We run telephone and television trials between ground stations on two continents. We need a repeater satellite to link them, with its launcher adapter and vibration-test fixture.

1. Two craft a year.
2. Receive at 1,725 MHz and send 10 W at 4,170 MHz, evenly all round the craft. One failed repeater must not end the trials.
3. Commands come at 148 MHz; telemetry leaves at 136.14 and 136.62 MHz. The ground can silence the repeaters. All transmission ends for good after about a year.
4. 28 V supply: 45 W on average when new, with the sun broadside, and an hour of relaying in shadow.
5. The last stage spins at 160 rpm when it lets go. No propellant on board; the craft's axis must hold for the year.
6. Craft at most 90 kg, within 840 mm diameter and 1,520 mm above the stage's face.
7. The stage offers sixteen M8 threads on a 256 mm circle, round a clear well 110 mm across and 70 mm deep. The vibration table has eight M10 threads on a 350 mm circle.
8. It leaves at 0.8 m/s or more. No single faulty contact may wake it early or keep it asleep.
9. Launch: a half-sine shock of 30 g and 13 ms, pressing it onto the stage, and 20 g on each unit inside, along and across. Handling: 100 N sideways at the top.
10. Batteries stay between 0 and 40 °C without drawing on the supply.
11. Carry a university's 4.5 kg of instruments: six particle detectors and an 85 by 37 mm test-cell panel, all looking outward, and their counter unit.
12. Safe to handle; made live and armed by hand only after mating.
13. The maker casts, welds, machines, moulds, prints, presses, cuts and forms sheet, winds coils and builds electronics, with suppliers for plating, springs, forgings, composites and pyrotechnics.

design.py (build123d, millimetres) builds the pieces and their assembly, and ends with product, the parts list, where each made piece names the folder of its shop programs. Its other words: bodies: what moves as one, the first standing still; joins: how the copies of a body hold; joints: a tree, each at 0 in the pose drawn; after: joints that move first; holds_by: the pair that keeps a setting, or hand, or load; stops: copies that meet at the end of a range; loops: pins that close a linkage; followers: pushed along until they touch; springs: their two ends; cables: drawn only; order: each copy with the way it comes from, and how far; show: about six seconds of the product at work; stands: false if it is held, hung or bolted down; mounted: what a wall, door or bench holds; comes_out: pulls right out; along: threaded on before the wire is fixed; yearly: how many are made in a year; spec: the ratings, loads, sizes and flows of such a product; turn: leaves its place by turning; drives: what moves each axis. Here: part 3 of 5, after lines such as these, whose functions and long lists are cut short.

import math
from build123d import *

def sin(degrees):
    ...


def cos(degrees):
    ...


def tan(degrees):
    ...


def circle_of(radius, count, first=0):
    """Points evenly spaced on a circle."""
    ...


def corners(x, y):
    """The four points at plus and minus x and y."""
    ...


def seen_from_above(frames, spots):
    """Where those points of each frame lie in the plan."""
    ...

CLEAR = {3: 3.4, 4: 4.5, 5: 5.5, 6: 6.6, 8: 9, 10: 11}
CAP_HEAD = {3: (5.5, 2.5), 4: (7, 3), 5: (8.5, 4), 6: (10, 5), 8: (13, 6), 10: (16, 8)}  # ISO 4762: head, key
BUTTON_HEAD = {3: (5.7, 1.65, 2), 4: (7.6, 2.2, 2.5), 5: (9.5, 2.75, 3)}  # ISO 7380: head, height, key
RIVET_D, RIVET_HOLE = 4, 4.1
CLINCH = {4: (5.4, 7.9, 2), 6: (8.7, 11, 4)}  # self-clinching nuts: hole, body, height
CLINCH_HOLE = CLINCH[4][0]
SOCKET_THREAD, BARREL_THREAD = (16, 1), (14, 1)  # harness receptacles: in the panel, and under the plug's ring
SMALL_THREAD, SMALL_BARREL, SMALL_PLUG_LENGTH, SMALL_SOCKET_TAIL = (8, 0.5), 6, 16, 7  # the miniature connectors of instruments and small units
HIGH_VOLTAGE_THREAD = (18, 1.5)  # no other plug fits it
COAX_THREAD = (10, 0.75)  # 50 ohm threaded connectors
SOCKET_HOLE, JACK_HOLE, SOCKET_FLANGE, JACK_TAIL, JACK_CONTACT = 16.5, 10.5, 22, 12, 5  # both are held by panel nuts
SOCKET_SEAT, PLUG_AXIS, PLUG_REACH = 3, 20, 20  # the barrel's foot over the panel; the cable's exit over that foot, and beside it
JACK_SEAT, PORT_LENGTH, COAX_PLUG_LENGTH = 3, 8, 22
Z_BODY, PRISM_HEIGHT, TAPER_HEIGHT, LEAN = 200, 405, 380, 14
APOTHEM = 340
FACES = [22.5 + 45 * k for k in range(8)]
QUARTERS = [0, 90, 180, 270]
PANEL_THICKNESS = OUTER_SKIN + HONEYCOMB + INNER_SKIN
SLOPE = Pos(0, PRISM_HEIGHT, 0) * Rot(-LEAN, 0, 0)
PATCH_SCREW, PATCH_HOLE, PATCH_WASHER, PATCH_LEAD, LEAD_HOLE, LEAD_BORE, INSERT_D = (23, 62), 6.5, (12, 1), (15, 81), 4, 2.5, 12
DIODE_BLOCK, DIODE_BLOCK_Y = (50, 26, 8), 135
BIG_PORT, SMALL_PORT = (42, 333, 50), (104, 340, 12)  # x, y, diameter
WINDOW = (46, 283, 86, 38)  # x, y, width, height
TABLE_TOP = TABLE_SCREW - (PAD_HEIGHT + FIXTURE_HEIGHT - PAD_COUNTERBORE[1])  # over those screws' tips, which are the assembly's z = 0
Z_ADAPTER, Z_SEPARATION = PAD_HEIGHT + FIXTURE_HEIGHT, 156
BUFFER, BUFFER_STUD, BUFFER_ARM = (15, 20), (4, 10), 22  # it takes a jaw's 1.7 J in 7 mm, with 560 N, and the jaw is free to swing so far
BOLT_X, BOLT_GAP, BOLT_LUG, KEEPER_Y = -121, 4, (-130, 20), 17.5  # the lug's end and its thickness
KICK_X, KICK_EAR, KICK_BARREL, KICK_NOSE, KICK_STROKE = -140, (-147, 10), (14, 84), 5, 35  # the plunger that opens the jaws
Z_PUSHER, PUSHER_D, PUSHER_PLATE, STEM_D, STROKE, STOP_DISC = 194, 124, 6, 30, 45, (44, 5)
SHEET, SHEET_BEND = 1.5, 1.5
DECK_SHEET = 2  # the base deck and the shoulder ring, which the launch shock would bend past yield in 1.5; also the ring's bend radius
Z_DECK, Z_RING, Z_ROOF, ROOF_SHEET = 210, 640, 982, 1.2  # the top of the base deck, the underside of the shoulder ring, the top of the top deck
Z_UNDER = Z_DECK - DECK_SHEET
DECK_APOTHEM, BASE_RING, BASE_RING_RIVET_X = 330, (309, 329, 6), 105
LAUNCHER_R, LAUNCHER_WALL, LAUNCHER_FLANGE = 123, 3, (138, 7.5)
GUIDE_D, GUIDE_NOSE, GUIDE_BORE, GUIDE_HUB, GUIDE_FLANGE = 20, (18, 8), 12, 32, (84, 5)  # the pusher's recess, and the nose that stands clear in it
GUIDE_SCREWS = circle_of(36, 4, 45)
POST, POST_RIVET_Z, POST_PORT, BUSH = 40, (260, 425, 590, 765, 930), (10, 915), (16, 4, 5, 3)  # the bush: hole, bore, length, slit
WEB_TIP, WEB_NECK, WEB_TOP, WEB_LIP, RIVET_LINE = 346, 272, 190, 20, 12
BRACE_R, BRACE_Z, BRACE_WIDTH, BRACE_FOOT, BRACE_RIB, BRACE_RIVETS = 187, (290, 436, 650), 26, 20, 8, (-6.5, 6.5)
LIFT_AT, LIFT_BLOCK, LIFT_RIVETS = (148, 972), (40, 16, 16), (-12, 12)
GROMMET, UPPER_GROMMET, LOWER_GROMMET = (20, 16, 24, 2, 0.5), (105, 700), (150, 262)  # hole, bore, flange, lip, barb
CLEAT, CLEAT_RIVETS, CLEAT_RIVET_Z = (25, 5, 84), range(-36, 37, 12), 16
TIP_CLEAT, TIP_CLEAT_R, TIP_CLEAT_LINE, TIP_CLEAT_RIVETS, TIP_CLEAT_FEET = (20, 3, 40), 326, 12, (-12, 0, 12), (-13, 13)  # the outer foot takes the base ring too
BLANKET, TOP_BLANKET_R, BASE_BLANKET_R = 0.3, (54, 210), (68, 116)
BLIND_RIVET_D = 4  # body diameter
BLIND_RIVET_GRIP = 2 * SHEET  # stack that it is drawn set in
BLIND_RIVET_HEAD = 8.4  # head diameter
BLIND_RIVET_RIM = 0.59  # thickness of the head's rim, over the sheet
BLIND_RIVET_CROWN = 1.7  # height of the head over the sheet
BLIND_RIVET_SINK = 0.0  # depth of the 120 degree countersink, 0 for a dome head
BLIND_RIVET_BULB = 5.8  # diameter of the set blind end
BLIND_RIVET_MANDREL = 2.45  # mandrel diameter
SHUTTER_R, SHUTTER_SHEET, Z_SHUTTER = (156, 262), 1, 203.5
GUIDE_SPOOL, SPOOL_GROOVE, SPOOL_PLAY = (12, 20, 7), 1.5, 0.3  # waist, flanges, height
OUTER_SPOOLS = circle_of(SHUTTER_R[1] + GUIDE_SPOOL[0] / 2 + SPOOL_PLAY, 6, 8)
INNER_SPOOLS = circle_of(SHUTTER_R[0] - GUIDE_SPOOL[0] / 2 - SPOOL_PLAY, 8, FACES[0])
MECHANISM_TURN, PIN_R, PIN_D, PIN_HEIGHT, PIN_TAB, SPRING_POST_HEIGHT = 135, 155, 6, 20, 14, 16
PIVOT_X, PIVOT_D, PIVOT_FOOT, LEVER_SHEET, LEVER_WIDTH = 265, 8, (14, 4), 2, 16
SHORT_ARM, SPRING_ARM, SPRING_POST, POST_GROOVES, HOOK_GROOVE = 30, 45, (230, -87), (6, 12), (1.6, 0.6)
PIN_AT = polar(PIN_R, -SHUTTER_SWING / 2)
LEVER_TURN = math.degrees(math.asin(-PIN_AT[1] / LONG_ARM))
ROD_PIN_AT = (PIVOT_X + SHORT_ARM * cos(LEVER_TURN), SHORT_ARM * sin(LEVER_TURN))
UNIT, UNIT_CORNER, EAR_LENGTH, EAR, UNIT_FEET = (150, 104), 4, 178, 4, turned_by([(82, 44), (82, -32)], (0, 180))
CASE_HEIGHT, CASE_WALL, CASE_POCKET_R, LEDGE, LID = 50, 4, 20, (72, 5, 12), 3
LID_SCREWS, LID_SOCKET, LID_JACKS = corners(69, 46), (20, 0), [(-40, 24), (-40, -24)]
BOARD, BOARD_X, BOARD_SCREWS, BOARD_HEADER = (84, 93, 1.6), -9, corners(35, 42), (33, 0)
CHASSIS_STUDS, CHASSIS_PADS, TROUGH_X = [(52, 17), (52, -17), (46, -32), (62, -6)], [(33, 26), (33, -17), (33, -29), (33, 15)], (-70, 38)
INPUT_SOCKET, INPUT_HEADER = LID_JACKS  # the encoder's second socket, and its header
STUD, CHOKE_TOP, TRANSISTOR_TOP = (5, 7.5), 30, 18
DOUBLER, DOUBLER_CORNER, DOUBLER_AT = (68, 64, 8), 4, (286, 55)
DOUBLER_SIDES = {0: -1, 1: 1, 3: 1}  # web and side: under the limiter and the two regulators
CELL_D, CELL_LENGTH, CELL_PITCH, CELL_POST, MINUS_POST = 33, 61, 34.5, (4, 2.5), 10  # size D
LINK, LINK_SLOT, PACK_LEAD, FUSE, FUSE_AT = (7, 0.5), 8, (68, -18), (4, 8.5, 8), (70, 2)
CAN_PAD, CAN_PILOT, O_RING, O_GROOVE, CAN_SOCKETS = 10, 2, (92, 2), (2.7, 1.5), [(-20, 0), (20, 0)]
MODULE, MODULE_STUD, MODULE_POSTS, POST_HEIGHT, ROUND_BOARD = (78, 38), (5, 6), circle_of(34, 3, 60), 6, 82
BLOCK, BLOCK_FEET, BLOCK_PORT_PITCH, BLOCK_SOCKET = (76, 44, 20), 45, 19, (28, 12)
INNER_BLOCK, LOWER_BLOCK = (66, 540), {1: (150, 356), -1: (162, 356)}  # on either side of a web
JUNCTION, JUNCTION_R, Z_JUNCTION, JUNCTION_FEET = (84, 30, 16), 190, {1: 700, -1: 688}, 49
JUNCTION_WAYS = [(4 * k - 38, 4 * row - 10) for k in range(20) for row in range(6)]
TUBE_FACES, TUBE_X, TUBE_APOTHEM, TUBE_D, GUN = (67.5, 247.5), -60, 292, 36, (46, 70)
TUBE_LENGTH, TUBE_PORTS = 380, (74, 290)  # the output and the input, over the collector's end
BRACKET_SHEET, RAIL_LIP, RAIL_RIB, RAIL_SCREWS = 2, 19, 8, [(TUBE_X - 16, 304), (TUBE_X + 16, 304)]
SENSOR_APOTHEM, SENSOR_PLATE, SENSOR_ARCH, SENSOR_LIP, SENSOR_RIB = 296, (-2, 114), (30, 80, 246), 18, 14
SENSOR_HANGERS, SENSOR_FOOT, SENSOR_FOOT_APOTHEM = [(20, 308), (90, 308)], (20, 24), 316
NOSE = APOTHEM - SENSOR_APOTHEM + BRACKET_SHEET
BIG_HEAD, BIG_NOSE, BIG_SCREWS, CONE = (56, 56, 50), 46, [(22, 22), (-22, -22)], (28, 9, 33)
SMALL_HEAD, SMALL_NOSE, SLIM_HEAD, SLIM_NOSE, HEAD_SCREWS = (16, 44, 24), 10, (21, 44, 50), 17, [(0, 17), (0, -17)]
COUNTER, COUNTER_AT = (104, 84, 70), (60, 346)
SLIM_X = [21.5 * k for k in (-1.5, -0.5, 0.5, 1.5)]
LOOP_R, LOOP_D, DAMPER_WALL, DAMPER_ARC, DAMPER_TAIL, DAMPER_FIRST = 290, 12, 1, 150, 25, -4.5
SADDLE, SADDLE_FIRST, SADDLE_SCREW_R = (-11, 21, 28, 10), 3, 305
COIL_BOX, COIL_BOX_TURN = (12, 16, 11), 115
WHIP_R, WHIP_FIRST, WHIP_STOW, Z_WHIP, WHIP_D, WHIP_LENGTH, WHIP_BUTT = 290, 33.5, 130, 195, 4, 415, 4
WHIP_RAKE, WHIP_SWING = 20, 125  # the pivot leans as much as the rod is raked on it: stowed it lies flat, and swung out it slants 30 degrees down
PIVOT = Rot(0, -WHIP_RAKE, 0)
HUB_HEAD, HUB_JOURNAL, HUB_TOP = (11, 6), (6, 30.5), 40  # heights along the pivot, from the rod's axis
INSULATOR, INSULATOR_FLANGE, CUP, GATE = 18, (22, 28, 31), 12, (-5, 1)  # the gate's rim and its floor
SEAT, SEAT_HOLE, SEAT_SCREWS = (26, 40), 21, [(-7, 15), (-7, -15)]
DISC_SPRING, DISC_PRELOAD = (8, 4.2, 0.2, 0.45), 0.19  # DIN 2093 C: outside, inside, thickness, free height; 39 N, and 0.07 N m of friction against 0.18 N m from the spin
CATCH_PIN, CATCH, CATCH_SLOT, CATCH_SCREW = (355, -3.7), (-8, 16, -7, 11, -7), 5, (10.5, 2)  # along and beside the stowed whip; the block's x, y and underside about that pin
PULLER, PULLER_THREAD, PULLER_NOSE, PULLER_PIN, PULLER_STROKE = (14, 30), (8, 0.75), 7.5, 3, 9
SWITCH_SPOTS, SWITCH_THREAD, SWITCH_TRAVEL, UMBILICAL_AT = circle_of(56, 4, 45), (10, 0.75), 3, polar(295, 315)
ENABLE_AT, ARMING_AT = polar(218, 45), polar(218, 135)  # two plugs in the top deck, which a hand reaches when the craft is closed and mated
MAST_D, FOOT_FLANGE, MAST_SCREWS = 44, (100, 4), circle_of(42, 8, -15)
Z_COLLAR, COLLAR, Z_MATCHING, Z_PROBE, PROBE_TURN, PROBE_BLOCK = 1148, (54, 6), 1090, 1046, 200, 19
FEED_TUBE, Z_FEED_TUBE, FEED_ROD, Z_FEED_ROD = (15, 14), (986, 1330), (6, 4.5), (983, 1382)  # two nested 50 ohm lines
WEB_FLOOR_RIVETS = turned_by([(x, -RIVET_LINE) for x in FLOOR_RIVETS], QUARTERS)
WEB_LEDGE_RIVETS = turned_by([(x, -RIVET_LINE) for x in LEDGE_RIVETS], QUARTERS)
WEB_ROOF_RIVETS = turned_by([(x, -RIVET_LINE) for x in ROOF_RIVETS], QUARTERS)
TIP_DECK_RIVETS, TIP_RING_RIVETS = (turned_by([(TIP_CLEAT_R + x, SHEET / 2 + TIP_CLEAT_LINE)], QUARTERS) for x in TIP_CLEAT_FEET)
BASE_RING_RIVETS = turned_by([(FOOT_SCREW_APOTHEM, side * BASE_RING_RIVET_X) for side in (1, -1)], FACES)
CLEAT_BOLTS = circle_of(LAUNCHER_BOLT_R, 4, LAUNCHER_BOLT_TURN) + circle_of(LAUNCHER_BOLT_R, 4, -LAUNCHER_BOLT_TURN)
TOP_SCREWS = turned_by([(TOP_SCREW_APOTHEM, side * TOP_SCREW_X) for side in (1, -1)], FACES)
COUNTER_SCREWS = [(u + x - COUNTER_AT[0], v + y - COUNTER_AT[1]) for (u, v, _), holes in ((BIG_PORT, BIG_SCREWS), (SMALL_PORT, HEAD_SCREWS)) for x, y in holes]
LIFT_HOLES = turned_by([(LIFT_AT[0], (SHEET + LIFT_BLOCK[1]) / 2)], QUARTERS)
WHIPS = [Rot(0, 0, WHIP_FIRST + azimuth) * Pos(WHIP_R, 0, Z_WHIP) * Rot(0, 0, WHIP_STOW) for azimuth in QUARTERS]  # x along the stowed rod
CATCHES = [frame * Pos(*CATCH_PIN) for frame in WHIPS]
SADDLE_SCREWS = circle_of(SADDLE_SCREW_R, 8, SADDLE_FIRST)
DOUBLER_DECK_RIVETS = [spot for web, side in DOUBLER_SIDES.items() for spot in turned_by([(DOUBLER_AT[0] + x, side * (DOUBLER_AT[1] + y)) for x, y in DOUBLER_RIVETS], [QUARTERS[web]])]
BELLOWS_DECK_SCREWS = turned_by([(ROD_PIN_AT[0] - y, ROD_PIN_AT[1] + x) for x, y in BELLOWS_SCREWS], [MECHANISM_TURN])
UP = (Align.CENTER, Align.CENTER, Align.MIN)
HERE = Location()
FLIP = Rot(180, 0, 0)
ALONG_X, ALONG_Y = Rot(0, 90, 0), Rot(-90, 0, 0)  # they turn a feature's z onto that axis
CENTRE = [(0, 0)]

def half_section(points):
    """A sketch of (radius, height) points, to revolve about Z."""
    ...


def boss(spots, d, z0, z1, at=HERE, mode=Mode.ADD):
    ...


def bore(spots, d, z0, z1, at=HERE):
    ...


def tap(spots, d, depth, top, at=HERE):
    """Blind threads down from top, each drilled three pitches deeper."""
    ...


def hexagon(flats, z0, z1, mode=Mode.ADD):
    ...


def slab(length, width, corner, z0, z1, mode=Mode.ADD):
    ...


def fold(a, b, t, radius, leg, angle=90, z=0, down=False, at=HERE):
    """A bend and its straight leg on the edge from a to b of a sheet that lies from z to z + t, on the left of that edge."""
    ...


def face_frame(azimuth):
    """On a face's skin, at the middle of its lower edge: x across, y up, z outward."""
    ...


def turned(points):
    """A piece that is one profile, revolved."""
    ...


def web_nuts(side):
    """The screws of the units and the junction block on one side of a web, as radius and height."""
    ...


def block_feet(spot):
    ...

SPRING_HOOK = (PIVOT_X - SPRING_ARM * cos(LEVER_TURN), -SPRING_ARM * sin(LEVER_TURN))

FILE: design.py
def make_sensor_bracket():
    """A channel on two legs, from the deck to the shoulder ring behind a panel's opening; x and y are the panel's, and its back is z = 0."""
    (left, right), (first, last, crown), (foot, toe), bend = SENSOR_PLATE, SENSOR_ARCH, SENSOR_FOOT, 2 * BRACKET_SHEET
    floor, top, back = Z_DECK - Z_BODY + bend, Z_RING - Z_BODY - bend, SENSOR_APOTHEM - BRACKET_SHEET
    slim = [(WINDOW[0] + x, WINDOW[1]) for x in SLIM_X]
    with BuildPart() as part:
        with BuildSketch() as plan:
            Polygon((left, floor), (first, floor), (first, crown), (last, crown), (last, floor), (right, floor), (right, top), (left, top), align=None)
            fillet(plan.vertices().group_by(Axis.Y)[1], 12)
        extrude(amount=BRACKET_SHEET)
        fold((right - bend, top), (left + bend, top), BRACKET_SHEET, BRACKET_SHEET, SENSOR_LIP)
        fold((right, floor + bend), (right, top - bend), BRACKET_SHEET, BRACKET_SHEET, SENSOR_RIB)
        fold((left, top - bend), (left, floor + bend), BRACKET_SHEET, BRACKET_SHEET, SENSOR_RIB)
        for x, _ in SENSOR_HANGERS:
            fold((x - foot / 2, floor), (x + foot / 2, floor), BRACKET_SHEET, BRACKET_SHEET, toe)
        bore([(x, back - SENSOR_FOOT_APOTHEM) for x, _ in SENSOR_HANGERS], CLEAR[4], floor - bend, floor, ALONG_Y)
        bore([BIG_PORT[:2]], BIG_NOSE + 0.4, 0, BRACKET_SHEET)
        bore([SMALL_PORT[:2]], SMALL_NOSE + 0.4, 0, BRACKET_SHEET)
        bore(slim, SLIM_NOSE + 0.4, 0, BRACKET_SHEET)
        bore([(BIG_PORT[0] + x, BIG_PORT[1] + y) for x, y in BIG_SCREWS], CLEAR[3], 0, BRACKET_SHEET)
        bore([(u + x, v + y) for u, v in slim + [SMALL_PORT[:2]] for x, y in HEAD_SCREWS], CLEAR[3], 0, BRACKET_SHEET)
        bore([(x, back - apothem) for x, apothem in SENSOR_HANGERS], CLINCH_HOLE, top, top + bend, ALONG_Y)
    return part.part


def make_saddle():
    """Holds the damper on the coil, and both on the shoulder ring. Drawn flat: x is radial from the loop, y is up."""
    inner, outer, height, thickness = SADDLE
    with BuildPart() as part:
        with BuildSketch() as plan:
            Polygon((inner, 0), (outer, 0), (outer, height), (inner, height), align=None)
            fillet(plan.vertices().group_by(Axis.Y)[-1], 2)
            SlotOverall(4 * LOOP_D, LOOP_D + 0.3, 90, mode=Mode.SUBTRACT)
        extrude(amount=thickness / 2, both=True)
        bore([(SADDLE_SCREW_R - LOOP_R, 0)], CLEAR[4], 0, height, ALONG_Y)
    return part.part


def damper_ends():
    """The two mouths of a damper tube, each with z pointing out of it."""
    return [Pos(LOOP_R, -DAMPER_TAIL, 0) * Rot(90, 0, 0), Rot(0, 0, DAMPER_ARC) * Pos(LOOP_R, DAMPER_TAIL, 0) * ALONG_Y]


def make_damper_tube():
    """Part filled with silicone oil, then plugged."""
    first, last = damper_ends()
    with BuildPart() as part:
        with BuildLine():
            arc = CenterArc((0, 0), LOOP_R, 0, DAMPER_ARC)
            Line(first.position, arc @ 0)
            Line(arc @ 1, last.position)
        with BuildSketch(Plane(first)):
            Circle(LOOP_D / 2)
            Circle(LOOP_D / 2 - DAMPER_WALL, mode=Mode.SUBTRACT)
        sweep()
    return part.part


def make_damper_plug():
    stem = LOOP_D / 2 - DAMPER_WALL - 0.05
    return turned([(0, -6), (stem - 0.5, -6), (stem, -5.5), (stem, 0), (LOOP_D / 2 - 0.5, 0), (LOOP_D / 2 - 0.5, 3), (0, 3)])


def make_whip():
    """A little under a quarter wave at 136 and 148 MHz, matched by the coupling network. Drawn along z from the pivot."""
    with BuildPart() as part:
        boss(CENTRE, WHIP_D, -WHIP_BUTT, WHIP_LENGTH)
    return part.part


def make_whip_hub():
    """The whip's pivot, along z; the rod is bonded in its head, whose shoulder bears in the insulator's cup."""
    (head, half), (journal, shoulder) = HUB_HEAD, HUB_JOURNAL
    pin = journal / 2 - 0.03
    with BuildPart() as part:
        revolve(half_section([
            (0, -half), (head / 2, -half), (head / 2, half), (pin, half), (pin, shoulder - 0.3), (pin - 0.3, shoulder), (2, shoulder), (2, HUB_TOP), (0, HUB_TOP)]), Axis.Z)
        bore(CENTRE, WHIP_D + 0.05, -head, head, PIVOT.inverse() * ALONG_X)
    return part.part


def make_whip_insulator():
    """About the pivot. The whip swings in a gate in its cup, whose ends are the stops."""
    (flange, under, top), (rim, floor) = INSULATOR_FLANGE, GATE
    hole, body, seat = HUB_JOURNAL[0] / 2, INSULATOR / 2 - 0.05, HUB_HEAD[1]
    with BuildPart() as part:
        revolve(half_section([
            (hole, seat), (CUP / 2, seat), (CUP / 2, rim), (body - 0.5, rim), (body, rim + 0.5), (body, under), (flange / 2, under), (flange / 2, top), (hole, top)]), Axis.Z)
        with BuildSketch(Plane.XY.offset(rim)):
            Polygon((0, 0), *[polar(INSULATOR, -WHIP_SWING * k / 3) for k in range(3, -1, -1)], align=None)
            for angle in (0, -WHIP_SWING):
                with Locations(polar(INSULATOR / 2, angle)):
                    Rectangle(INSULATOR, WHIP_D, angle)
        extrude(amount=floor - rim, mode=Mode.SUBTRACT)
    return part.part


def make_whip_seat():
    """About the pivot; its slanted foot stands on the deck."""
    (length, width), top, deck = SEAT, INSULATOR_FLANGE[1], Z_DECK - Z_WHIP
    with BuildPart() as part:
        with BuildSketch(Plane.XZ):
            Polygon(*[(x, deck / cos(WHIP_RAKE) - x * tan(WHIP_RAKE)) for x in (-length / 2, length / 2)], (length / 2, top), (-length / 2, top), align=None)
        extrude(amount=width / 2, both=True)
        bore(CENTRE, INSULATOR, 0, top)
        bore(SEAT_SCREWS, 4, deck, 2 * top, PIVOT.inverse())
    return part.part


def make_whip_catch():
    """Under the deck, about the puller's pin at the height of the rod; the pin bars the slot in which the stowed whip lies."""
    (left, right, front, back, bottom), top = CATCH, Z_UNDER - Z_WHIP
    with BuildPart() as part:
        with Locations((left, front, bottom)):
            Box(right - left, back - front, top - bottom, align=Align.MIN)
        with Locations((left, CATCH_SLOT / 2 - CATCH_PIN[1], 0)):
            Box(right - left, back - front, CATCH_SLOT, align=(Align.MIN, Align.MAX, Align.CENTER), mode=Mode.SUBTRACT)
        bore(CENTRE, PULLER_PIN + 0.2, bottom, top)
        bore(CENTRE, PULLER_THREAD[0], top - PULLER_NOSE, top)
        bore(CENTRE, PULLER_THREAD[0] - PULLER_THREAD[1], top - PULLER_NOSE - 3 * PULLER_THREAD[1], top)
        tap([CATCH_SCREW], 3, 8, top)
    return part.part


def make_whip_tag():
    with BuildPart() as part:
        with BuildSketch():
            with Locations((5, 0)):
                SlotCenterToCenter(10, 9)
        extrude(amount=LINK[1])
        bore(CENTRE, CLEAR[4], 0, LINK[1])
        bore([(11, 0)], 2, 0, LINK[1])
    return part.part


def make_cell():
    with BuildPart() as part:
        boss(CENTRE, CELL_D, 0, CELL_LENGTH)
        boss([(0, 0), (MINUS_POST, 0)], CELL_POST[0], CELL_LENGTH, CELL_LENGTH + CELL_POST[1])
    return part.part


def make_fuse():
    with BuildPart() as part:
        Box(*FUSE, align=UP)
    return part.part


def make_travelling_wave_tube():
    """Collector, helix in its stack of ring magnets, and gun, from below; both ports look along +y."""
    with BuildPart() as part:
        boss(CENTRE, TUBE_D, 0, TUBE_LENGTH - GUN[1])
        boss(CENTRE, GUN[0], TUBE_LENGTH - GUN[1], TUBE_LENGTH)
        chamfer(part.edges().sort_by(Axis.Z)[-1], 6)
        for z in range(132, 236, 8):
            revolve(half_section([(TUBE_D / 2 - 2, z), (TUBE_D, z), (TUBE_D, z + 2), (TUBE_D / 2 - 2, z + 2)]), Axis.Z, mode=Mode.SUBTRACT)
        ports = [(0, -z) for z in TUBE_PORTS]
        boss(ports, 16, 0, TUBE_D / 2 + 4, ALONG_Y)
        boss(ports, COAX_THREAD[0], 0, TUBE_D / 2 + 4 + PORT_LENGTH, ALONG_Y)
    return part.part


def make_high_voltage_module():
    with BuildPart() as part:
        boss(CENTRE, MODULE[0], 0, MODULE[1])
        boss(CENTRE, MODULE_STUD[0], -MODULE_STUD[1], 0)
        boss(MODULE_POSTS, 6, MODULE[1], MODULE[1] + POST_HEIGHT)
        bore(MODULE_POSTS, 3, MODULE[1], MODULE[1] + POST_HEIGHT)
    return part.part


def make_power_transistor():
    with BuildPart() as part:
        hexagon(17, 0, 3)
        boss(CENTRE, 15, 3, 10)
        boss(CENTRE, STUD[0], -STUD[1], 0)
        boss(circle_of(4.5, 3), 1.6, 10, TRANSISTOR_TOP)
    return part.part


def make_choke():
    with BuildPart() as part:
        boss(CENTRE, 30, 0, CHOKE_TOP - 4)
        boss(CENTRE, STUD[0], -STUD[1], 0)
        boss(circle_of(5, 2), 1.6, CHOKE_TOP - 4, CHOKE_TOP)
    return part.part


def make_charge_resistor():
    with BuildPart() as part:
        hexagon(12, 0, 3)
        boss(CENTRE, 11, 3, TRANSISTOR_TOP - 4)
        boss(CENTRE, STUD[0], -STUD[1], 0)
        boss(circle_of(4, 2), 1.6, TRANSISTOR_TOP - 4, TRANSISTOR_TOP)
    return part.part


def small_barrel(at):
    """The keyed barrel that a small plug goes onto."""
    boss(CENTRE, SMALL_THREAD[0], 0, SMALL_BARREL, at)
    bore(CENTRE, 6, 1, SMALL_BARREL, at)
    with Locations(at * Pos(3, 0, 1)):
        Box(1, 1.2, SMALL_BARREL - 1, align=UP, mode=Mode.SUBTRACT)


def block_ports(count):
    """The ports of a coaxial block: one row of up to three, or two rows of four."""
    if count <= 3:
        return [(BLOCK_PORT_PITCH * (k - (count - 1) / 2), 0) for k in range(count)]
    return [(BLOCK_PORT_PITCH * k, BLOCK_PORT_PITCH * row) for row in (0.5, -0.5) for k in (-1.5, -0.5, 0.5, 1.5)]


def block_body(size, feet):
    """A small unit on two feet."""
    slab(2 * feet + 12, 14, 3, 0, EAR)
    slab(*size[:2], 3, 0, size[2])
    bore([(feet, 0), (-feet, 0)], CLEAR[4], 0, EAR)


def make_block(ports, powered=True):
    with BuildPart() as part:
        block_body(BLOCK, BLOCK_FEET)
        if ports:
            boss(block_ports(ports), COAX_THREAD[0], BLOCK[2], BLOCK[2] + PORT_LENGTH)
        if powered:
            small_barrel(Pos(*BLOCK_SOCKET, BLOCK[2]))
    return part.part


def make_junction_block():
    """Each core ends in a crimped contact, which clicks into one of its ways and is drawn out with a tool."""
    with BuildPart() as part:
        block_body(JUNCTION, JUNCTION_FEET)
        bore(JUNCTION_WAYS, 2, JUNCTION[2] - 8, JUNCTION[2])
    return part.part


def make_sensor(head, nose, screws, cone=False):
    """A shielded head behind its bracket, with a barrel that reaches the skin."""
    with BuildPart() as part:
        slab(*head[:2], 2, -head[2], 0)
        boss(CENTRE, nose, 0, NOSE)
        bore(screws, 3, -9, 0)
        small_barrel(Pos(0, 0, -head[2]) * FLIP)
        if cone:
            bore(CENTRE, nose - 4, NOSE - 5, NOSE)
            with Locations((0, 0, NOSE - 5)):
                Cone(CONE[0] / 2 + 2, CONE[1] / 2, CONE[2] + 5, align=UP)
        else:
            bore(CENTRE, nose - 4, NOSE - 6, NOSE)
    return part.part


DAMAGE_SCREWS = corners(SLIM_X[-1], HEAD_SCREWS[0][1])
DAMAGE_SOCKET, COUNTER_SOCKET = Pos(SLIM_X[1], 0, 0) * FLIP, Pos(0, COUNTER[1] / 2, 15 - COUNTER[2]) * ALONG_Y
COIL_SOCKET = Rot(0, 0, COIL_BOX_TURN) * Pos(LOOP_R - 4 - COIL_BOX[0], 0, 0) * Rot(0, -90, 0)
SWITCH_SOCKET, UMBILICAL_SOCKET, PULLER_SOCKET = Pos(0, 0, 24), Pos(0, 0, 10), Pos(0, 0, PULLER[1])


def make_damage_panel():
    """Test cells and diodes behind thin shields, in a box on the front of its bracket."""
    depth = APOTHEM - SENSOR_APOTHEM
    with BuildPart() as part:
        slab(WINDOW[2] - 1, SLIM_HEAD[1], 2, 0, depth - PANEL_THICKNESS - 2)
        slab(WINDOW[2] - 1, WINDOW[3] - 1, 2, 0, depth + 1)
        bore(DAMAGE_SCREWS, 3, 0, 9)
        small_barrel(DAMAGE_SOCKET)
    return part.part


def make_counter_unit():
    """The particle experiment's amplifiers and counters, on the back of the damage panel's bracket."""
    with BuildPart() as part:
        slab(*COUNTER[:2], 4, -COUNTER[2], 0)
        bore(COUNTER_SCREWS, 3, -9, 0)
        small_barrel(COUNTER_SOCKET)
    return part.part


def make_coil():
    with BuildPart() as part:
        Torus(LOOP_R, LOOP_D / 2)
        with Locations(COIL_SOCKET):
            Box(*COIL_BOX[::-1], align=(Align.CENTER, Align.CENTER, Align.MAX))
        small_barrel(COIL_SOCKET)
    return part.part


def make_switch():
    """Its shoulder lies on the deck; the bush points down."""
    with BuildPart() as part:
        boss(CENTRE, 17, 0, SWITCH_SOCKET.position.Z)
        small_barrel(SWITCH_SOCKET)
        boss(CENTRE, SWITCH_THREAD[0], -9, 0)
        bore(CENTRE, 5.1, -9, 6)
    return part.part


def make_switch_plunger():
    with BuildPart() as part:
        boss(CENTRE, 5, Z_PUSHER - Z_DECK, 4)
        fillet(part.edges().sort_by(Axis.Z)[0], 1.5)
    return part.part


def make_pin_puller():
    """Its shoulder lies on the deck, and its nose is screwed into the catch."""
    with BuildPart() as part:
        boss(CENTRE, PULLER[0], 0, PULLER[1])
        boss(CENTRE, PULLER_THREAD[0], -PULLER_NOSE, 0)
        bore(CENTRE, PULLER_PIN + 0.1, -PULLER_NOSE, 2 * PULLER_STROKE)
        small_barrel(PULLER_SOCKET)
    return part.part


def make_puller_pin():
    with BuildPart() as part:
        boss(CENTRE, PULLER_PIN, Z_WHIP + CATCH[4] + 1 - Z_DECK, PULLER_STROKE)
        chamfer(part.edges().sort_by(Axis.Z)[0], 0.4)
    return part.part


def make_kick_off_plunger():
    """Its shoulder lies on the jaw's ear; its spring is inside."""
    (d, length), ear = KICK_BARREL, KICK_EAR[1]
    with BuildPart() as part:
        boss(CENTRE, 8, -ear, 0)
        boss(CENTRE, 11, 0, 4)
        boss(CENTRE, d, 4, length - 8)
        hexagon(11, length - 8, length)
        bore(CENTRE, KICK_NOSE + 0.1, -ear, KICK_STROKE + 5)
    return part.part


def make_buffer():
    """Rubber, bonded to a plate with a stud."""
    with BuildPart() as part:
        boss(CENTRE, BUFFER[0], 0, BUFFER[1])
        fillet(part.edges().sort_by(Axis.Z)[-1], 2)
        boss(CENTRE, BUFFER_STUD[0], -BUFFER_STUD[1], 0)
    return part.part


def make_kick_off_rod():
    with BuildPart() as part:
        boss(CENTRE, KICK_NOSE, -KICK_EAR[1] - BOLT_GAP / 2, KICK_STROKE + 5)
        fillet(part.edges().sort_by(Axis.Z)[0], 2)
    return part.part


def barrel(z):
    """The threaded barrel that a harness plug goes onto, with its keyway."""
    boss(CENTRE, BARREL_THREAD[0], z, z + 9)
    bore(CENTRE, 11, z + 2, z + 9)
    with Locations((5.5, 0, z + 2)):
        Box(1.4, 2, 7, align=UP, mode=Mode.SUBTRACT)


def make_socket():
    """Its flange carries its own seal."""
    with BuildPart() as part:
        boss(CENTRE, SOCKET_FLANGE, 0, SOCKET_SEAT)
        boss(CENTRE, SOCKET_THREAD[0], -7, 0)
        boss(CENTRE, 10, -10, -7)
        barrel(SOCKET_SEAT)
    return part.part


def make_small_socket():
    """The bulkhead receptacle of a small plug; it fits a coaxial jack's hole and nut."""
    with BuildPart() as part:
        hexagon(13, 0, JACK_SEAT)
        boss(CENTRE, COAX_THREAD[0], -SMALL_SOCKET_TAIL, 0)
        small_barrel(Pos(0, 0, JACK_SEAT))
    return part.part


def make_high_voltage_socket():
    """Its contacts lie deep in a ceramic well, which the plug's silicone nose fills."""
    with BuildPart() as part:
        boss(CENTRE, SOCKET_FLANGE, 0, SOCKET_SEAT)
        boss(CENTRE, SOCKET_THREAD[0], -7, 0)
        boss(CENTRE, 12, -10, -7)
        boss(CENTRE, HIGH_VOLTAGE_THREAD[0], SOCKET_SEAT, SOCKET_SEAT + 9)
        bore(CENTRE, 13, -4, SOCKET_SEAT + 9)
    return part.part


def make_high_voltage_plug():
    """Potted onto the tube's lead, which leaves along +x."""
    with BuildPart() as part:
        boss(CENTRE, 22, 1, 13)
        boss(CENTRE, 16, 13, PLUG_AXIS + 6)
        boss(CENTRE, 10, 0, PLUG_REACH, Pos(0, 0, PLUG_AXIS) * ALONG_X)
        bore(CENTRE, HIGH_VOLTAGE_THREAD[0], 1, 9)
        boss(CENTRE, 12.9, -6.5, 9)
    return part.part


def make_small_plug():
    with BuildPart() as part:
        boss(CENTRE, 11, 0.5, 10)
        boss(CENTRE, 7, 10, SMALL_PLUG_LENGTH)
        bore(CENTRE, SMALL_THREAD[0], 0.5, SMALL_BARREL)
        boss(CENTRE, 5.8, 1.2, SMALL_BARREL)
    return part.part


def make_umbilical():
    """Its flange lies on the deck; the ground plug comes from below."""
    with BuildPart() as part:
        boss(CENTRE, 20, 0, 3)
        boss(CENTRE, 14, 3, UMBILICAL_SOCKET.position.Z)
        small_barrel(UMBILICAL_SOCKET)
        boss(CENTRE, SOCKET_THREAD[0], -11.5, 0)
        bore(CENTRE, 13.2, -11.5, -1)
    return part.part


def make_diode_block():
    with BuildPart() as part:
        slab(*DIODE_BLOCK[:2], 3, 0, DIODE_BLOCK[2])
        barrel(DIODE_BLOCK[2])
    return part.part


def make_plug():
    """Keyed elbow plug; its cable leaves along +x."""
    with BuildPart() as part:
        boss(CENTRE, 18, 1, 13)
        boss(CENTRE, 14, 13, PLUG_AXIS + 6)
        boss(CENTRE, 10, 0, PLUG_REACH, Pos(0, 0, PLUG_AXIS) * ALONG_X)
        bore(CENTRE, BARREL_THREAD[0], 1, 9)
        boss(CENTRE, 10.8, 2.2, 9)
    return part.part


def make_flight_plug():
    """A keyed plug without a cable; links inside it join its pins."""
    with BuildPart() as part:
        boss(CENTRE, 18, 1, 13)
        boss(CENTRE, 14, 13, 17)
        bore(CENTRE, BARREL_THREAD[0], 1, 9)
        boss(CENTRE, 10.8, 2.2, 9)
    return part.part


def make_jack():
    """Its tail is a split contact: in the mast it enters the feed rod, and in a filter the port post."""
    with BuildPart() as part:
        hexagon(13, 0, JACK_SEAT)
        boss(CENTRE, COAX_THREAD[0], -5, JACK_SEAT + PORT_LENGTH)
        boss(CENTRE, JACK_CONTACT, -JACK_TAIL, -5)
    return part.part


def make_coax_plug():
    with BuildPart() as part:
        hexagon(13, 1, 11)
        boss(CENTRE, 8, 11, COAX_PLUG_LENGTH)
        bore(CENTRE, COAX_THREAD[0], 1, PORT_LENGTH)
    return part.part


def make_probe():
    """Elbow that taps the receive line; its stem points along -z into the mast, and its port along +x."""
    with BuildPart() as part:
        Box(PROBE_BLOCK, PROBE_BLOCK, PROBE_BLOCK, align=UP)
        boss(CENTRE, COAX_THREAD[0], -5, 0)
        boss(CENTRE, 2, (FEED_TUBE[0] - MAST_D) / 2, 0)
        boss(CENTRE, COAX_THREAD[0], 0, PROBE_BLOCK / 2 + PORT_LENGTH, Pos(0, 0, PROBE_BLOCK / 2) * ALONG_X)
    return part.part


def make_bolt_head():
    """The explosive bolt from its initiator to the notch at which it parts."""
    grip = BOLT_GAP / 2 + BOLT_LUG[1]
    with BuildPart() as part:
        boss(CENTRE, 6, 0, 1)
        boss(CENTRE, 8, 1, grip)
        hexagon(13, grip, grip + 7)
        boss(CENTRE, 9, grip + 7, grip + 18)
    return part.part


def make_bolt_stud():
    with BuildPart() as part:
        boss(CENTRE, 6, -1, 0)
        boss(CENTRE, 8, -BOLT_GAP / 2 - BOLT_LUG[1] - 10, -1)
    return part.part


# ---------------------------------------------------------------- standard parts
def make_cap_screw(d, length):
    head, key = CAP_HEAD[d]
    with BuildPart() as part:
        boss(CENTRE, head, 0, d)
        boss(CENTRE, d, -length, 0)
        hexagon(key, 0.45 * d, d, Mode.SUBTRACT)
    return part.part


def make_button_screw(d, length):
    head, height, key = BUTTON_HEAD[d]
    with BuildPart() as part:
        revolve(half_section([(0, -length), (d / 2, -length), (d / 2, 0), (head / 2, 0), (head / 2, 0.15 * height), (0.4 * head, 0.65 * height), (0.22 * head, height), (0, height)]), Axis.Z)
        hexagon(key, 0.4 * height, height, Mode.SUBTRACT)
    return part.part


def make_set_screw(d, length):
    with BuildPart() as part:
        boss(CENTRE, d, -length, 0)
        hexagon(d / 2, -d / 2, 0, Mode.SUBTRACT)
    return part.part


def make_nut(flats, d, height, collar=0):
    with BuildPart() as part:
        hexagon(flats, 0, height)
        if collar:
            boss(CENTRE, 0.92 * flats, height, height + collar)
        bore(CENTRE, d, 0, height + collar)
    return part.part


def make_disc_spring():
    """Drawn unloaded; its nut presses it three quarters flat."""
    outside, inside, thickness, height = DISC_SPRING
    return turned([(outside / 2, 0), (outside / 2, thickness), (inside / 2, height), (inside / 2, height - thickness)])


def make_clinch_nut(size):
    hole, body, height = CLINCH[size]
    return turned([(size / 2, -0.9), (hole / 2, -0.9), (hole / 2, 0), (body / 2, 0), (body / 2, height), (size / 2, height)])

def make_blind_rivet_body():
    bore, back = BLIND_RIVET_MANDREL / 2, -BLIND_RIVET_GRIP
    with BuildPart() as body:
        with BuildSketch(Plane.XZ):
            with BuildLine():
                Polyline((BLIND_RIVET_HEAD / 2, BLIND_RIVET_RIM), (BLIND_RIVET_HEAD / 2, 0), (BLIND_RIVET_D / 2, -BLIND_RIVET_SINK), (BLIND_RIVET_D / 2, back))
                Spline((BLIND_RIVET_D / 2, back), (BLIND_RIVET_BULB / 2, back - 0.4 * BLIND_RIVET_D), (0.54 * BLIND_RIVET_D, back - BLIND_RIVET_D), tangents=((1, 0), (-0.2, -1)))  # swollen by the mandrel
                Polyline((0.54 * BLIND_RIVET_D, back - BLIND_RIVET_D), (bore, back - BLIND_RIVET_D), (bore, BLIND_RIVET_CROWN))
                ThreePointArc((bore, BLIND_RIVET_CROWN), (0.32 * BLIND_RIVET_HEAD, BLIND_RIVET_RIM + 0.72 * (BLIND_RIVET_CROWN - BLIND_RIVET_RIM)), (BLIND_RIVET_HEAD / 2, BLIND_RIVET_RIM))
            make_face()
        revolve(axis=Axis.Z)
    return body.part


def make_blind_rivet_mandrel():
    top, tail = 0.3 * BLIND_RIVET_CROWN, -BLIND_RIVET_GRIP - BLIND_RIVET_D
    with BuildPart() as mandrel:
        with Locations((0, 0, (top + tail) / 2)):
            Cylinder(BLIND_RIVET_MANDREL / 2, top - tail)  # broken off inside the head
        with Locations((0, 0, tail - 0.2 * BLIND_RIVET_D)):
            Cylinder(0.46 * BLIND_RIVET_D, 0.4 * BLIND_RIVET_D)
        fillet(mandrel.edges().group_by(Axis.Z)[0], 0.25 * BLIND_RIVET_D)
    return mandrel.part


def make_rivet(grip):
    head = [(RIVET_D / 2, 0), (3.5, 0), (3.1, 1.1), (1.9, 2), (0, 2.4)]
    return turned(head + [(r, -grip - z) for r, z in head[::-1]])


def make_grommet():
    hole, inside, flange, lip, barb = GROMMET
    return turned([(inside / 2, -lip), (hole / 2 - barb, -lip), (hole / 2 + barb, 0), (hole / 2, 0), (hole / 2, SHEET), (flange / 2, SHEET), (flange / 2, SHEET + lip), (inside / 2, SHEET + lip)])


def make_o_ring():
    with BuildPart() as part:
        Torus((O_RING[0] + O_RING[1]) / 2, O_RING[1] / 2)
    return part.part


# ---------------------------------------------------------------- where each copy stands, and the order in which it goes there
# Every screw that has no lock nut goes in with thread-locking compound, for the shaking of the launch
PLACES, JOINS, GROUPS, CABLES = {}, [], [], []
DOWN = (0, 0, -1)


def point(frame, x=0, y=0, z=0):
    return (frame * Pos(x, y, z)).position


def pointing(frame, way=(0, 0, 1)):
    return [round(v, 4) for v in point(frame, *way) - frame.position]


def on(frame, spots, z=0, turn=HERE):
    return [frame * Pos(x, y, z) * turn for x, y in spots]


def over_table(spot):
    """A point that is measured from the table's top, in the assembly."""
    return Vector(spot) + Vector(0, 0, TABLE_TOP)


def place(piece, frame):
    """Notes a copy's place, and gives its name."""
    PLACES.setdefault(piece, []).append(frame)
    return f"{piece}-{len(PLACES[piece])}"


def put(steps, piece, frames, way=(0, 0, 1), travel=30):
    """Places copies and adds their steps; way is where they come from, in their own frame."""
    names, batches = [], {}
    for frame in frames:
        names.append(place(piece, frame))
        batches.setdefault(tuple(pointing(frame, way)), []).append(names[-1])
    for side, batch in batches.items():
        steps.append({"put": batch, "from": list(side), "travel": travel} if steps else {"put": batch})
    return names


def put_from_side(steps, piece, frames, travel):
    """Places copies that come in sideways under a deck, and then go down."""
    names = []
    for frame in frames:
        names.append(place(piece, frame))
        out = polar(2 * APOTHEM, 45 + 90 * (math.degrees(math.atan2(frame.position.Y, frame.position.X)) // 90))
        steps.append({"put": names[-1:], "path": [[0, 0, travel], [*out, 0]]})
    return names


def clinch(steps, frames, sheet, piece="Clinch nut"):
    join(put(steps, piece, frames, travel=6), sheet, "press")


def connectors(steps, piece, frames, wall, travel=14):
    """Sockets or jacks through a wall, each with its panel nut behind it."""
    put(steps, piece, frames)
    put(steps, "Panel nut M10" if piece in ("Coax jack", "Small socket") else "Panel nut M16", [frame * Pos(0, 0, -wall) * FLIP for frame in frames], travel=travel)


def bring(steps, name, own, side, travel):
    """Brings in a group that was built aside by its own steps."""
    name = f"{name} {sum(g['group'].startswith(name) for g in GROUPS) + 1}"
    GROUPS.append({"group": name, "steps": own})
    steps.append({"put": ["@" + name], "from": side, "travel": travel})


def join(names, other, how):
    JOINS.extend([name, other, how] for name in names)


def screws(steps, size, frames):
    return put(steps, size, frames, travel=int(size.rpartition("x")[2]) + 4)


def bolts(steps, size, frames, grip):
    """M4 screws through a stack, with their lock nuts behind it."""
    screws(steps, size, frames)
    put(steps, "Lock nut M4", [frame * Pos(0, 0, -grip) * FLIP for frame in frames], travel=12)


def web_frame(web):
    return Rot(0, 0, 90 * web) * Pos(0, SHEET / 2, 0) * Rot(90, 0, 0)


def on_web(web, side, r, z):
    """On a web's face, side 1 being the one without lips: x up, z out of the web."""
    return Rot(0, 0, 90 * web) * Plane((r, side * SHEET / 2, z), x_dir=(0, 0, 1), z_dir=(0, side, 0)).location


def off_web(web, side, r, z, height):
    return point(on_web(web, side, r, z), z=height)


def bay(web, side):
    """The quarter of the body that a web's face looks into."""
    return (web if side > 0 else web - 1) % 4


def in_bay(number, z, x, y):
    return point(Rot(0, 0, 90 * number), x, y, z)


def cable(d, finish, *points):
    """A cable on the craft along these points, its corners bent to 3.3 diameters."""
    through = [(points[0], (points[1] - points[0]).normalized())]
    for a, b, c in zip(points, points[1:], points[2:]):
        into, out = (b - a).normalized(), (c - b).normalized()
        if into.get_angle(out) > 2:
            run = min(3.3 * d * tan(into.get_angle(out) / 2) + 1, (b - through[-1][0]).length - 0.5, 0.7 * (c - b).length)
            through += [(b - into * run, into), (b + out * run, out)]
    through.append((points[-1], (points[-1] - points[-2]).normalized()))
    CABLES.append({"d": d, "finish": finish, "through": [["craft", [round(v, 2) for v in over_table(p)], [round(v, 3) for v in way]] for p, way in through]})


def wire(d, *points):
    cable(d, "white plastic", *points)


def plug(steps, frame, seat, toward, piece="Plug"):
    """A harness plug on a barrel whose foot is at seat; gives its cable's exit."""
    frame = Plane(point(frame, z=seat), x_dir=toward, z_dir=pointing(frame)).location
    put(steps, piece, [frame], travel=12 if piece == "Plug" else 20)
    return point(frame, PLUG_REACH, 0, PLUG_AXIS)


def small_plug(steps, frame, rise=14):
    """A small plug on its barrel; gives the first two points of its cable."""
    put(steps, "Small plug", [frame], travel=9)
    return [point(frame, z=SMALL_PLUG_LENGTH), point(frame, z=SMALL_PLUG_LENGTH + rise)]


def slack(d, finish, frame, start, level, corners, end):
    """A lead with a service loop at that level, so that it is joined before its lid goes on."""
    cable(d, finish, *[point(frame, *p) for p in (start, *[(x, y, level) for x, y in (start[:2], *corners, end[:2])], end)])


def coax_plug(steps, frame, rise=22):
    """A plug on a coaxial port; gives the first two points of its cable."""
    put(steps, "Coax plug", [frame], travel=12)
    return [point(frame, z=COAX_PLUG_LENGTH), point(frame, z=COAX_PLUG_LENGTH + rise)]


def across(start, end, grommet, lane, height=68):
    """The way from one bay to another, through the grommets of the webs between."""
    turn, (r, z) = (-1 if (end - start) % 4 == 3 else 1), grommet
    way = []
    while start != end:
        web = start + (turn > 0)
        way += [off_web(web, side * turn, r + lane[0], z + lane[1], height) for side in (-1, 1)]
        start = (start + turn) % 4
    return way


def over(start, end):
    """How high a line rises in its bay: to the upper grommets if it leaves the bay, and else to the inner blocks."""
    return (INNER_BLOCK if start == end else UPPER_GROMMET)[1]


def coax(first, last, between=(), d=3):
    cable(d, "#b08050 plastic", *first, *between, *last[::-1])


def to_junction(web, side, r, row=0):
    """The last two points of a lead that ends in a web's junction block."""
    return [off_web(web, side, r, Z_JUNCTION[side] + row, height) for height in (76, JUNCTION[2])]


craft = []

# Frame
DECK, UNDER, RING_TOP, ROOF = Pos(0, 0, Z_DECK), Pos(0, 0, Z_UNDER), Pos(0, 0, Z_RING + DECK_SHEET), Pos(0, 0, Z_ROOF)
WHIP_PIVOTS = [frame * PIVOT for frame in WHIPS]
BLOCKS = [  # piece, web, side, place, coaxial ports
    ("Antenna switch", 0, 1, INNER_BLOCK, 3), ("Input coupler", 2, 1, INNER_BLOCK, 3),
    ("VHF coupling network", 1, 1, LOWER_BLOCK[1], 8), ("End-of-life timer", 3, 1, LOWER_BLOCK[1], 0), ("Firing block", 1, 1, INNER_BLOCK, 0),
    *[("Down-converter", web, 1, LOWER_BLOCK[1], 2) for web in (0, 2)], *[("Up-converter", web, -1, LOWER_BLOCK[-1], 2) for web in (1, 3)]]
put(craft, "Base deck", [UNDER])
clinch(craft, on(DECK, GUIDE_SCREWS), "Base deck-1")
seats = put(craft, "Whip seat", WHIP_PIVOTS)
screws(craft, "Button screw M4x12", on(UNDER, seen_from_above(WHIPS, SEAT_SCREWS), 0, FLIP))
put(craft, "Whip catch", CATCHES, DOWN)
screws(craft, "Screw M3x8", on(DECK, seen_from_above(CATCHES, [CATCH_SCREW])))
put(craft, "Base ring", [UNDER * Pos(0, 0, -BASE_RING[2])], DOWN)
put(craft, "Rivet 4x8", on(DECK, BASE_RING_RIVETS))
DOUBLERS = [Rot(0, 0, QUARTERS[web]) * Pos(DOUBLER_AT[0], side * DOUBLER_AT[1], Z_DECK + DOUBLER[2] / 2) * Rot(90 - 90 * side, 0, 0) for web, side in DOUBLER_SIDES.items()]
craft.append({"put": [place("Deck doubler", frame) for frame in DOUBLERS], "from": [0, 0, 1], "travel": 30})  # on unpainted deck and a film of low-outgassing thermal grease
put(craft, "Rivet 4x10", on(DECK, DOUBLER_DECK_RIVETS, DOUBLER[2]))
put(craft, "Post", [DECK])
for web in range(4):
    steps, turn = [], Rot(0, 0, 90 * web)
    name, = put(steps, "Web", [web_frame(web)])
    clinch(steps, on(ROOF, [MAST_SCREWS[2 * web]], -ROOF_SHEET - SHEET, FLIP), name)
    for side in (1, -1):
        feet = web_nuts(side) + [foot for _, own, face, spot, _ in BLOCKS if (own, face) == (web, side) for foot in block_feet(spot)]
        clinch(steps, [on_web(web, -side, *foot) for foot in feet], name)
    join(put(steps, "Grommet", on(web_frame(web), [UPPER_GROMMET, LOWER_GROMMET])), name, "snap")
    put(steps, "Lifting block", [turn * Pos(*LIFT_HOLES[0], Z_ROOF - ROOF_SHEET)], (0, 1, 0))
    put(steps, "Rivet 4x17.5", on(on_web(web, 1, *LIFT_AT), [(0, x) for x in LIFT_RIVETS], LIFT_BLOCK[1]))
    cleats = [turn * Pos(CLEAT_BOLTS[0][0], 0, Z_DECK) * Rot(0, 0, angle) * Pos(0, SHEET / 2, 0) for angle in (0, 180)]
    for cleat in cleats:
        own = []
        angle, = put(own, "Cleat", [cleat])
        clinch(own, on(cleat, [(0, CLEAT_BOLTS[0][1] - SHEET / 2)], CLEAT[1]), angle, "Clinch nut M6")
        bring(steps, "cleat", own, pointing(cleat, (0, 1, 0)), 30)
    put(steps, "Rivet 4x11.5", [cleats[0] * Pos(x, CLEAT[1], CLEAT_RIVET_Z) * ALONG_Y for x in CLEAT_RIVETS])
    tip = turn * Pos(TIP_CLEAT_R, SHEET / 2, Z_DECK)
    put(steps, "Tip cleat", [tip], (0, 1, 0))
    put(steps, "Rivet 4x4.5", [tip * Pos(x, TIP_CLEAT[1], TIP_CLEAT_LINE) * ALONG_Y for x in TIP_CLEAT_RIVETS])
    bring(craft, "web", steps, [0, 0, 1], 780)
    for frame in [turn * Pos(POST / 2 + SHEET, -RIVET_LINE, z) * ALONG_X for z in POST_RIVET_Z]:
        craft.append({"put": [place("Blind rivet body", frame), place("Blind rivet mandrel", frame)], "from": pointing(frame), "travel": 12})
put(craft, "Rivet 4x3.5", on(DECK, WEB_FLOOR_RIVETS, SHEET))
put(craft, "Rivet 4x5", on(DECK, TIP_DECK_RIVETS, TIP_CLEAT[1]))
put(craft, "Rivet 4x11", on(DECK, TIP_RING_RIVETS, TIP_CLEAT[1]))
put(craft, "Web brace", [Rot(0, 0, azimuth + 135) * Pos(0, -(BRACE_R + SHEET / 2) * sin(45), z) * Rot(90, 0, 0) for azimuth in QUARTERS for z in BRACE_Z], travel=60)
for web in range(4):
    put(craft, "Rivet 4x5.5", [on_web(web, 1, BRACE_R + BRACE_FOOT / 2, z + rise) * Pos(0, 0, BRACKET_SHEET) for z in BRACE_Z for rise in BRACE_RIVETS])
steps = []
put(steps, "Shoulder ring", [Pos(0, 0, Z_RING)])
clinch(steps, [face_frame(a) * SLOPE * Pos(*PATCH_SCREW, -PANEL_THICKNESS - DECK_SHEET) * FLIP for a in FACES] + on(RING_TOP, SADDLE_SCREWS, -DECK_SHEET, FLIP), "Shoulder ring-1")
bring(craft, "shoulder ring", steps, [0, 0, 1], 360)
put(craft, "Rivet 4x3.5", on(RING_TOP, WEB_LEDGE_RIVETS))

# Attitude coil and wobble damper, staked in their saddles with epoxy
COIL = RING_TOP * Pos(0, 0, LOOP_D / 2)
put(craft, "Attitude coil", [COIL], travel=350)
for half in (0, 180):
    steps, frame = [], RING_TOP * Rot(0, 0, half + DAMPER_FIRST) * Pos(0, 0, 1.5 * LOOP_D)
    tube, = put(steps, "Damper tube", [frame])
    join(put(steps, "Damper plug", [frame * end for end in damper_ends()]), tube, "weld")
    bring(craft, "damper", steps, [0, 0, 1], 340)
saddles = put(craft, "Saddle", [RING_TOP * Rot(0, 0, SADDLE_FIRST + 45 * k) * Pos(LOOP_R, 0, 0) * Rot(90, 0, 0) for k in range(8)], (0, 1, 0), 40)
join(saddles, "Attitude coil-1", "glue")
join(saddles[:4], "Damper tube-1", "glue")
join(saddles[4:], "Damper tube-2", "glue")
screws(craft, "Screw M4x35", on(RING_TOP, SADDLE_SCREWS, SADDLE[2]))
steps = []
put(steps, "Top deck", [ROOF * Pos(0, 0, -ROOF_SHEET)])
clinch(steps, on(ROOF, TOP_SCREWS + MAST_SCREWS[1::2], -ROOF_SHEET, FLIP), "Top deck-1")
connectors(steps, "Socket", on(ROOF, [ENABLE_AT]), ROOF_SHEET)
connectors(steps, "Arming socket", on(ROOF, [ARMING_AT]), ROOF_SHEET)
bring(craft, "top deck", steps, [0, 0, 1], 30)
put(craft, "Rivet 4x2.7", on(ROOF, WEB_ROOF_RIVETS))
join(put(craft, "Top blanket", [ROOF]), "Top deck-1", "glue")

# Guide pin, separation switches and umbilical
join(put(craft, "Base blanket", [UNDER * Pos(0, 0, -BLANKET)], DOWN), "Base deck-1", "glue")
put(craft, "Guide pin", [UNDER], DOWN)
screws(craft, "Screw M4x10", on(UNDER, GUIDE_SCREWS, -GUIDE_FLANGE[1], FLIP))
for frame in on(DECK, SWITCH_SPOTS):
    craft.append({"put": [place("Separation switch", frame), place("Switch plunger", frame)], "from": [0, 0, 1], "travel": 30})
put(craft, "Panel nut M10", on(UNDER, SWITCH_SPOTS, 0, FLIP))
connectors(craft, "Umbilical socket", on(DECK, [UMBILICAL_AT]), DECK_SHEET)
umbilical = small_plug(craft, DECK * Pos(*UMBILICAL_AT) * UMBILICAL_SOCKET, 24)

# Thermal shutter, drawn shut: the bulb's vapour swells the bellows, which swings the lever against the spring and opens the windows
MECHANISM = Rot(0, 0, MECHANISM_TURN) * DECK
LEVER = MECHANISM * Pos(PIVOT_X, 0, PIVOT_FOOT[1]) * Rot(0, 0, LEVER_TURN)
BELLOWS = MECHANISM * Pos(*ROD_PIN_AT) * Rot(0, 0, 90)
SHUTTER_PIN = Rot(0, 0, MECHANISM_TURN) * Pos(*PIN_AT, Z_SHUTTER)
SPRING_ENDS = [point(MECHANISM, *spot, POST_GROOVES[1]) for spot in (SPRING_POST, SPRING_HOOK)]
put(craft, "Lever pivot", on(MECHANISM, [(PIVOT_X, 0)]))
steps = []
lever = put(steps, "Lever", [LEVER]) + put(steps, "Spring post", on(LEVER, [(-SPRING_ARM, 0)], LEVER_SHEET))
lever += screws(steps, "Button screw M3x6", on(LEVER, [(-SPRING_ARM, 0)], 0, FLIP))
bring(craft, "lever", steps, [0, 0, 1], 30)
put(craft, "Washer M4", [LEVER * Pos(0, 0, LEVER_SHEET + 0.2)])
bolts(craft, "Button screw M4x16", on(MECHANISM, [(PIVOT_X, 0)], -DECK_SHEET, FLIP), DECK_SHEET + PIVOT_FOOT[1] + LEVER_SHEET + 1)
put(craft, "Spring post", on(MECHANISM, [SPRING_POST]))
screws(craft, "Button screw M3x6", on(MECHANISM, [SPRING_POST], -DECK_SHEET, FLIP))
pull = (SPRING_ENDS[1] - SPRING_ENDS[0]).normalized()
put(craft, "Return spring", [Plane(SPRING_ENDS[0] + pull * PIN_D / 2, x_dir=(0, 0, 1), z_dir=pull).location], (1, 0, 0))
steps = []
shutter = put(steps, "Shutter", [Pos(0, 0, Z_SHUTTER)]) + put(steps, "Shutter pin", [SHUTTER_PIN * Pos(0, 0, SHUTTER_SHEET)])
shutter += screws(steps, "Button screw M3x6", [SHUTTER_PIN * FLIP])
bring(craft, "shutter", steps, [0, 0, -1], 110)
for spots, way in ((OUTER_SPOOLS, 1), (INNER_SPOOLS, -1)):
    spools = [UNDER * Pos(x, y, -GUIDE_SPOOL[2]) * Rot(0, 0, math.degrees(math.atan2(y, x))) for x, y in spots]
    put(craft, "Shutter guide", spools, (way, 0, 0), 12)
    screws(craft, "Button screw M4x16", [frame * FLIP for frame in spools])
    put_from_side(craft, "Lock nut M4", [frame * Pos(0, 0, GUIDE_SPOOL[2] + DECK_SHEET) for frame in spools], 45)
craft.append({"put": [place("Bellows", BELLOWS), place("Bellows rod", BELLOWS)], "path": [[0, 0, 30], pointing(MECHANISM, (APOTHEM, 0, 0))]})
screws(craft, "Button screw M4x6", on(UNDER, BELLOWS_DECK_SCREWS, 0, FLIP))

# Launcher ring, screwed from below into the cleats, and later into the ribs
put(craft, "Launcher ring", [Pos(0, 0, Z_SEPARATION)], DOWN, 60)
screws(craft, "Screw M6x20", on(UNDER, CLEAT_BOLTS, -LAUNCHER_FLANGE[1], FLIP))

# Units. Each has its twin or a similar unit on the opposite web, so that the craft is in balance.
LAYOUT = {  # slot: the units on webs 0 to 3, on side 1 and on side -1
    "inner": [("Command receiver",), ("Transmitter",), ("Command receiver",), ("Beacon",)],
    "lower": [("filter", "Limiter"), ("Regulator", "Amplifier"), ("filter", "Charger"), ("Regulator", "Amplifier")],
    "upper": [("battery", "battery"), ("battery", "can"), ("battery", "battery"), ("battery", "can")],
}
RACK_UNITS = [("Relay", "Decoder"), ("Encoder", "Decoder")]  # on each rack, from above
JACKS, LIDS = {"Amplifier": 2, "Command receiver": 1, "Transmitter": 1, "Beacon": 1}, ("Lid", "Radio lid", "Amplifier lid")
CHASSIS_PARTS = {"Regulator": ["Choke"], "Charger": ["Choke"] + ["Charge resistor"] * 3}
DECK_TRANSISTORS = {"Regulator": "Pass transistor", "Limiter": "Shunt transistor"}  # each stands on the doubler under its unit


def build_case(steps, frame, unit):
    """Gives the frames of its harness sockets, and of its coaxial ports or the small socket of its transistor on the deck."""
    hot = unit in DECK_TRANSISTORS
    board, jacks, top = EAR + LEDGE[1] + BOARD[2], LID_JACKS[:1 if hot else JACKS.get(unit, 0)], CASE_HEIGHT + LID
    spots, level = [LID_SOCKET, INPUT_SOCKET][:1 + (unit == "Encoder")], (board + top - 10) / 2
    put(steps, "Case", [frame])
    for piece, (x, y), (u, v) in zip(CHASSIS_PARTS.get(unit, ()), CHASSIS_STUDS, CHASSIS_PADS):
        put(steps, piece, on(frame, [(x, y)], EAR + LEDGE[1]), travel=60)
        tip = EAR + LEDGE[1] + (CHOKE_TOP if (x, y) == CHASSIS_STUDS[0] else TRANSISTOR_TOP)
        way = [(x + 4.5, y, tip), (x + 4.5, y, tip + 8), *[(BOARD_X + u + 8, y, tip + 8)] * (abs(y - v) > 12), (BOARD_X + u, v, tip + 8), (BOARD_X + u, v, board)]
        wire(2, *[point(frame, *p) for p in way])
    put(steps, f"{unit} board", [frame * Pos(BOARD_X, 0, EAR + LEDGE[1])], travel=60)
    screws(steps, "Screw M3x6", on(frame * Pos(BOARD_X, 0, 0), BOARD_SCREWS, board))
    lid, sockets, ports = [], on(frame, spots, top), on(frame, jacks, top)
    put(lid, "Encoder lid" if unit == "Encoder" else LIDS[len(jacks)], [frame * Pos(0, 0, CASE_HEIGHT)])
    connectors(lid, "Socket", sockets, LID)
    connectors(lid, "Small socket" if hot else "Coax jack", ports, LID)
    bring(steps, "lid", lid, pointing(frame), 30)
    screws(steps, "Screw M3x8", on(frame, LID_SCREWS, top))
    slack(4, "white plastic", frame, (*LID_SOCKET, top - 10), level, corners(LID_SOCKET[0] - 2, 28), (BOARD_X + BOARD_HEADER[0], BOARD_HEADER[1], board))
    for x, y in spots[1:]:
        slack(4, "white plastic", frame, (x, y, top - 10), level, [(x - 26, y), (x - 26, -y)], (*INPUT_HEADER, board))
    resistor, transistor = ((BOARD_X + u, v, board) for u, v in CHASSIS_PADS[:2])
    for x, y in jacks:
        if hot:
            slack(3, "white plastic", frame, (x, y, top - SMALL_SOCKET_TAIL), level, [(x, transistor[1])], transistor)
        else:
            slack(2, "white plastic", frame, (x, y, top - JACK_TAIL), level, [(x, y + 16), (x - 20, y + 16), (x - 20, y - 16), (x, y - 16)], (x, y, board))
    if unit == "Limiter":  # the dump resistors' pair leaves by two ways of the harness socket
        x, y = LID_SOCKET[0] + 4, LID_SOCKET[1]
        slack(2, "white plastic", frame, (x, y, top - 10), level, [(x + 30, y), (x + 30, resistor[1])], resistor)
    return sockets, [port * Pos(0, 0, JACK_SEAT) for port in ports]
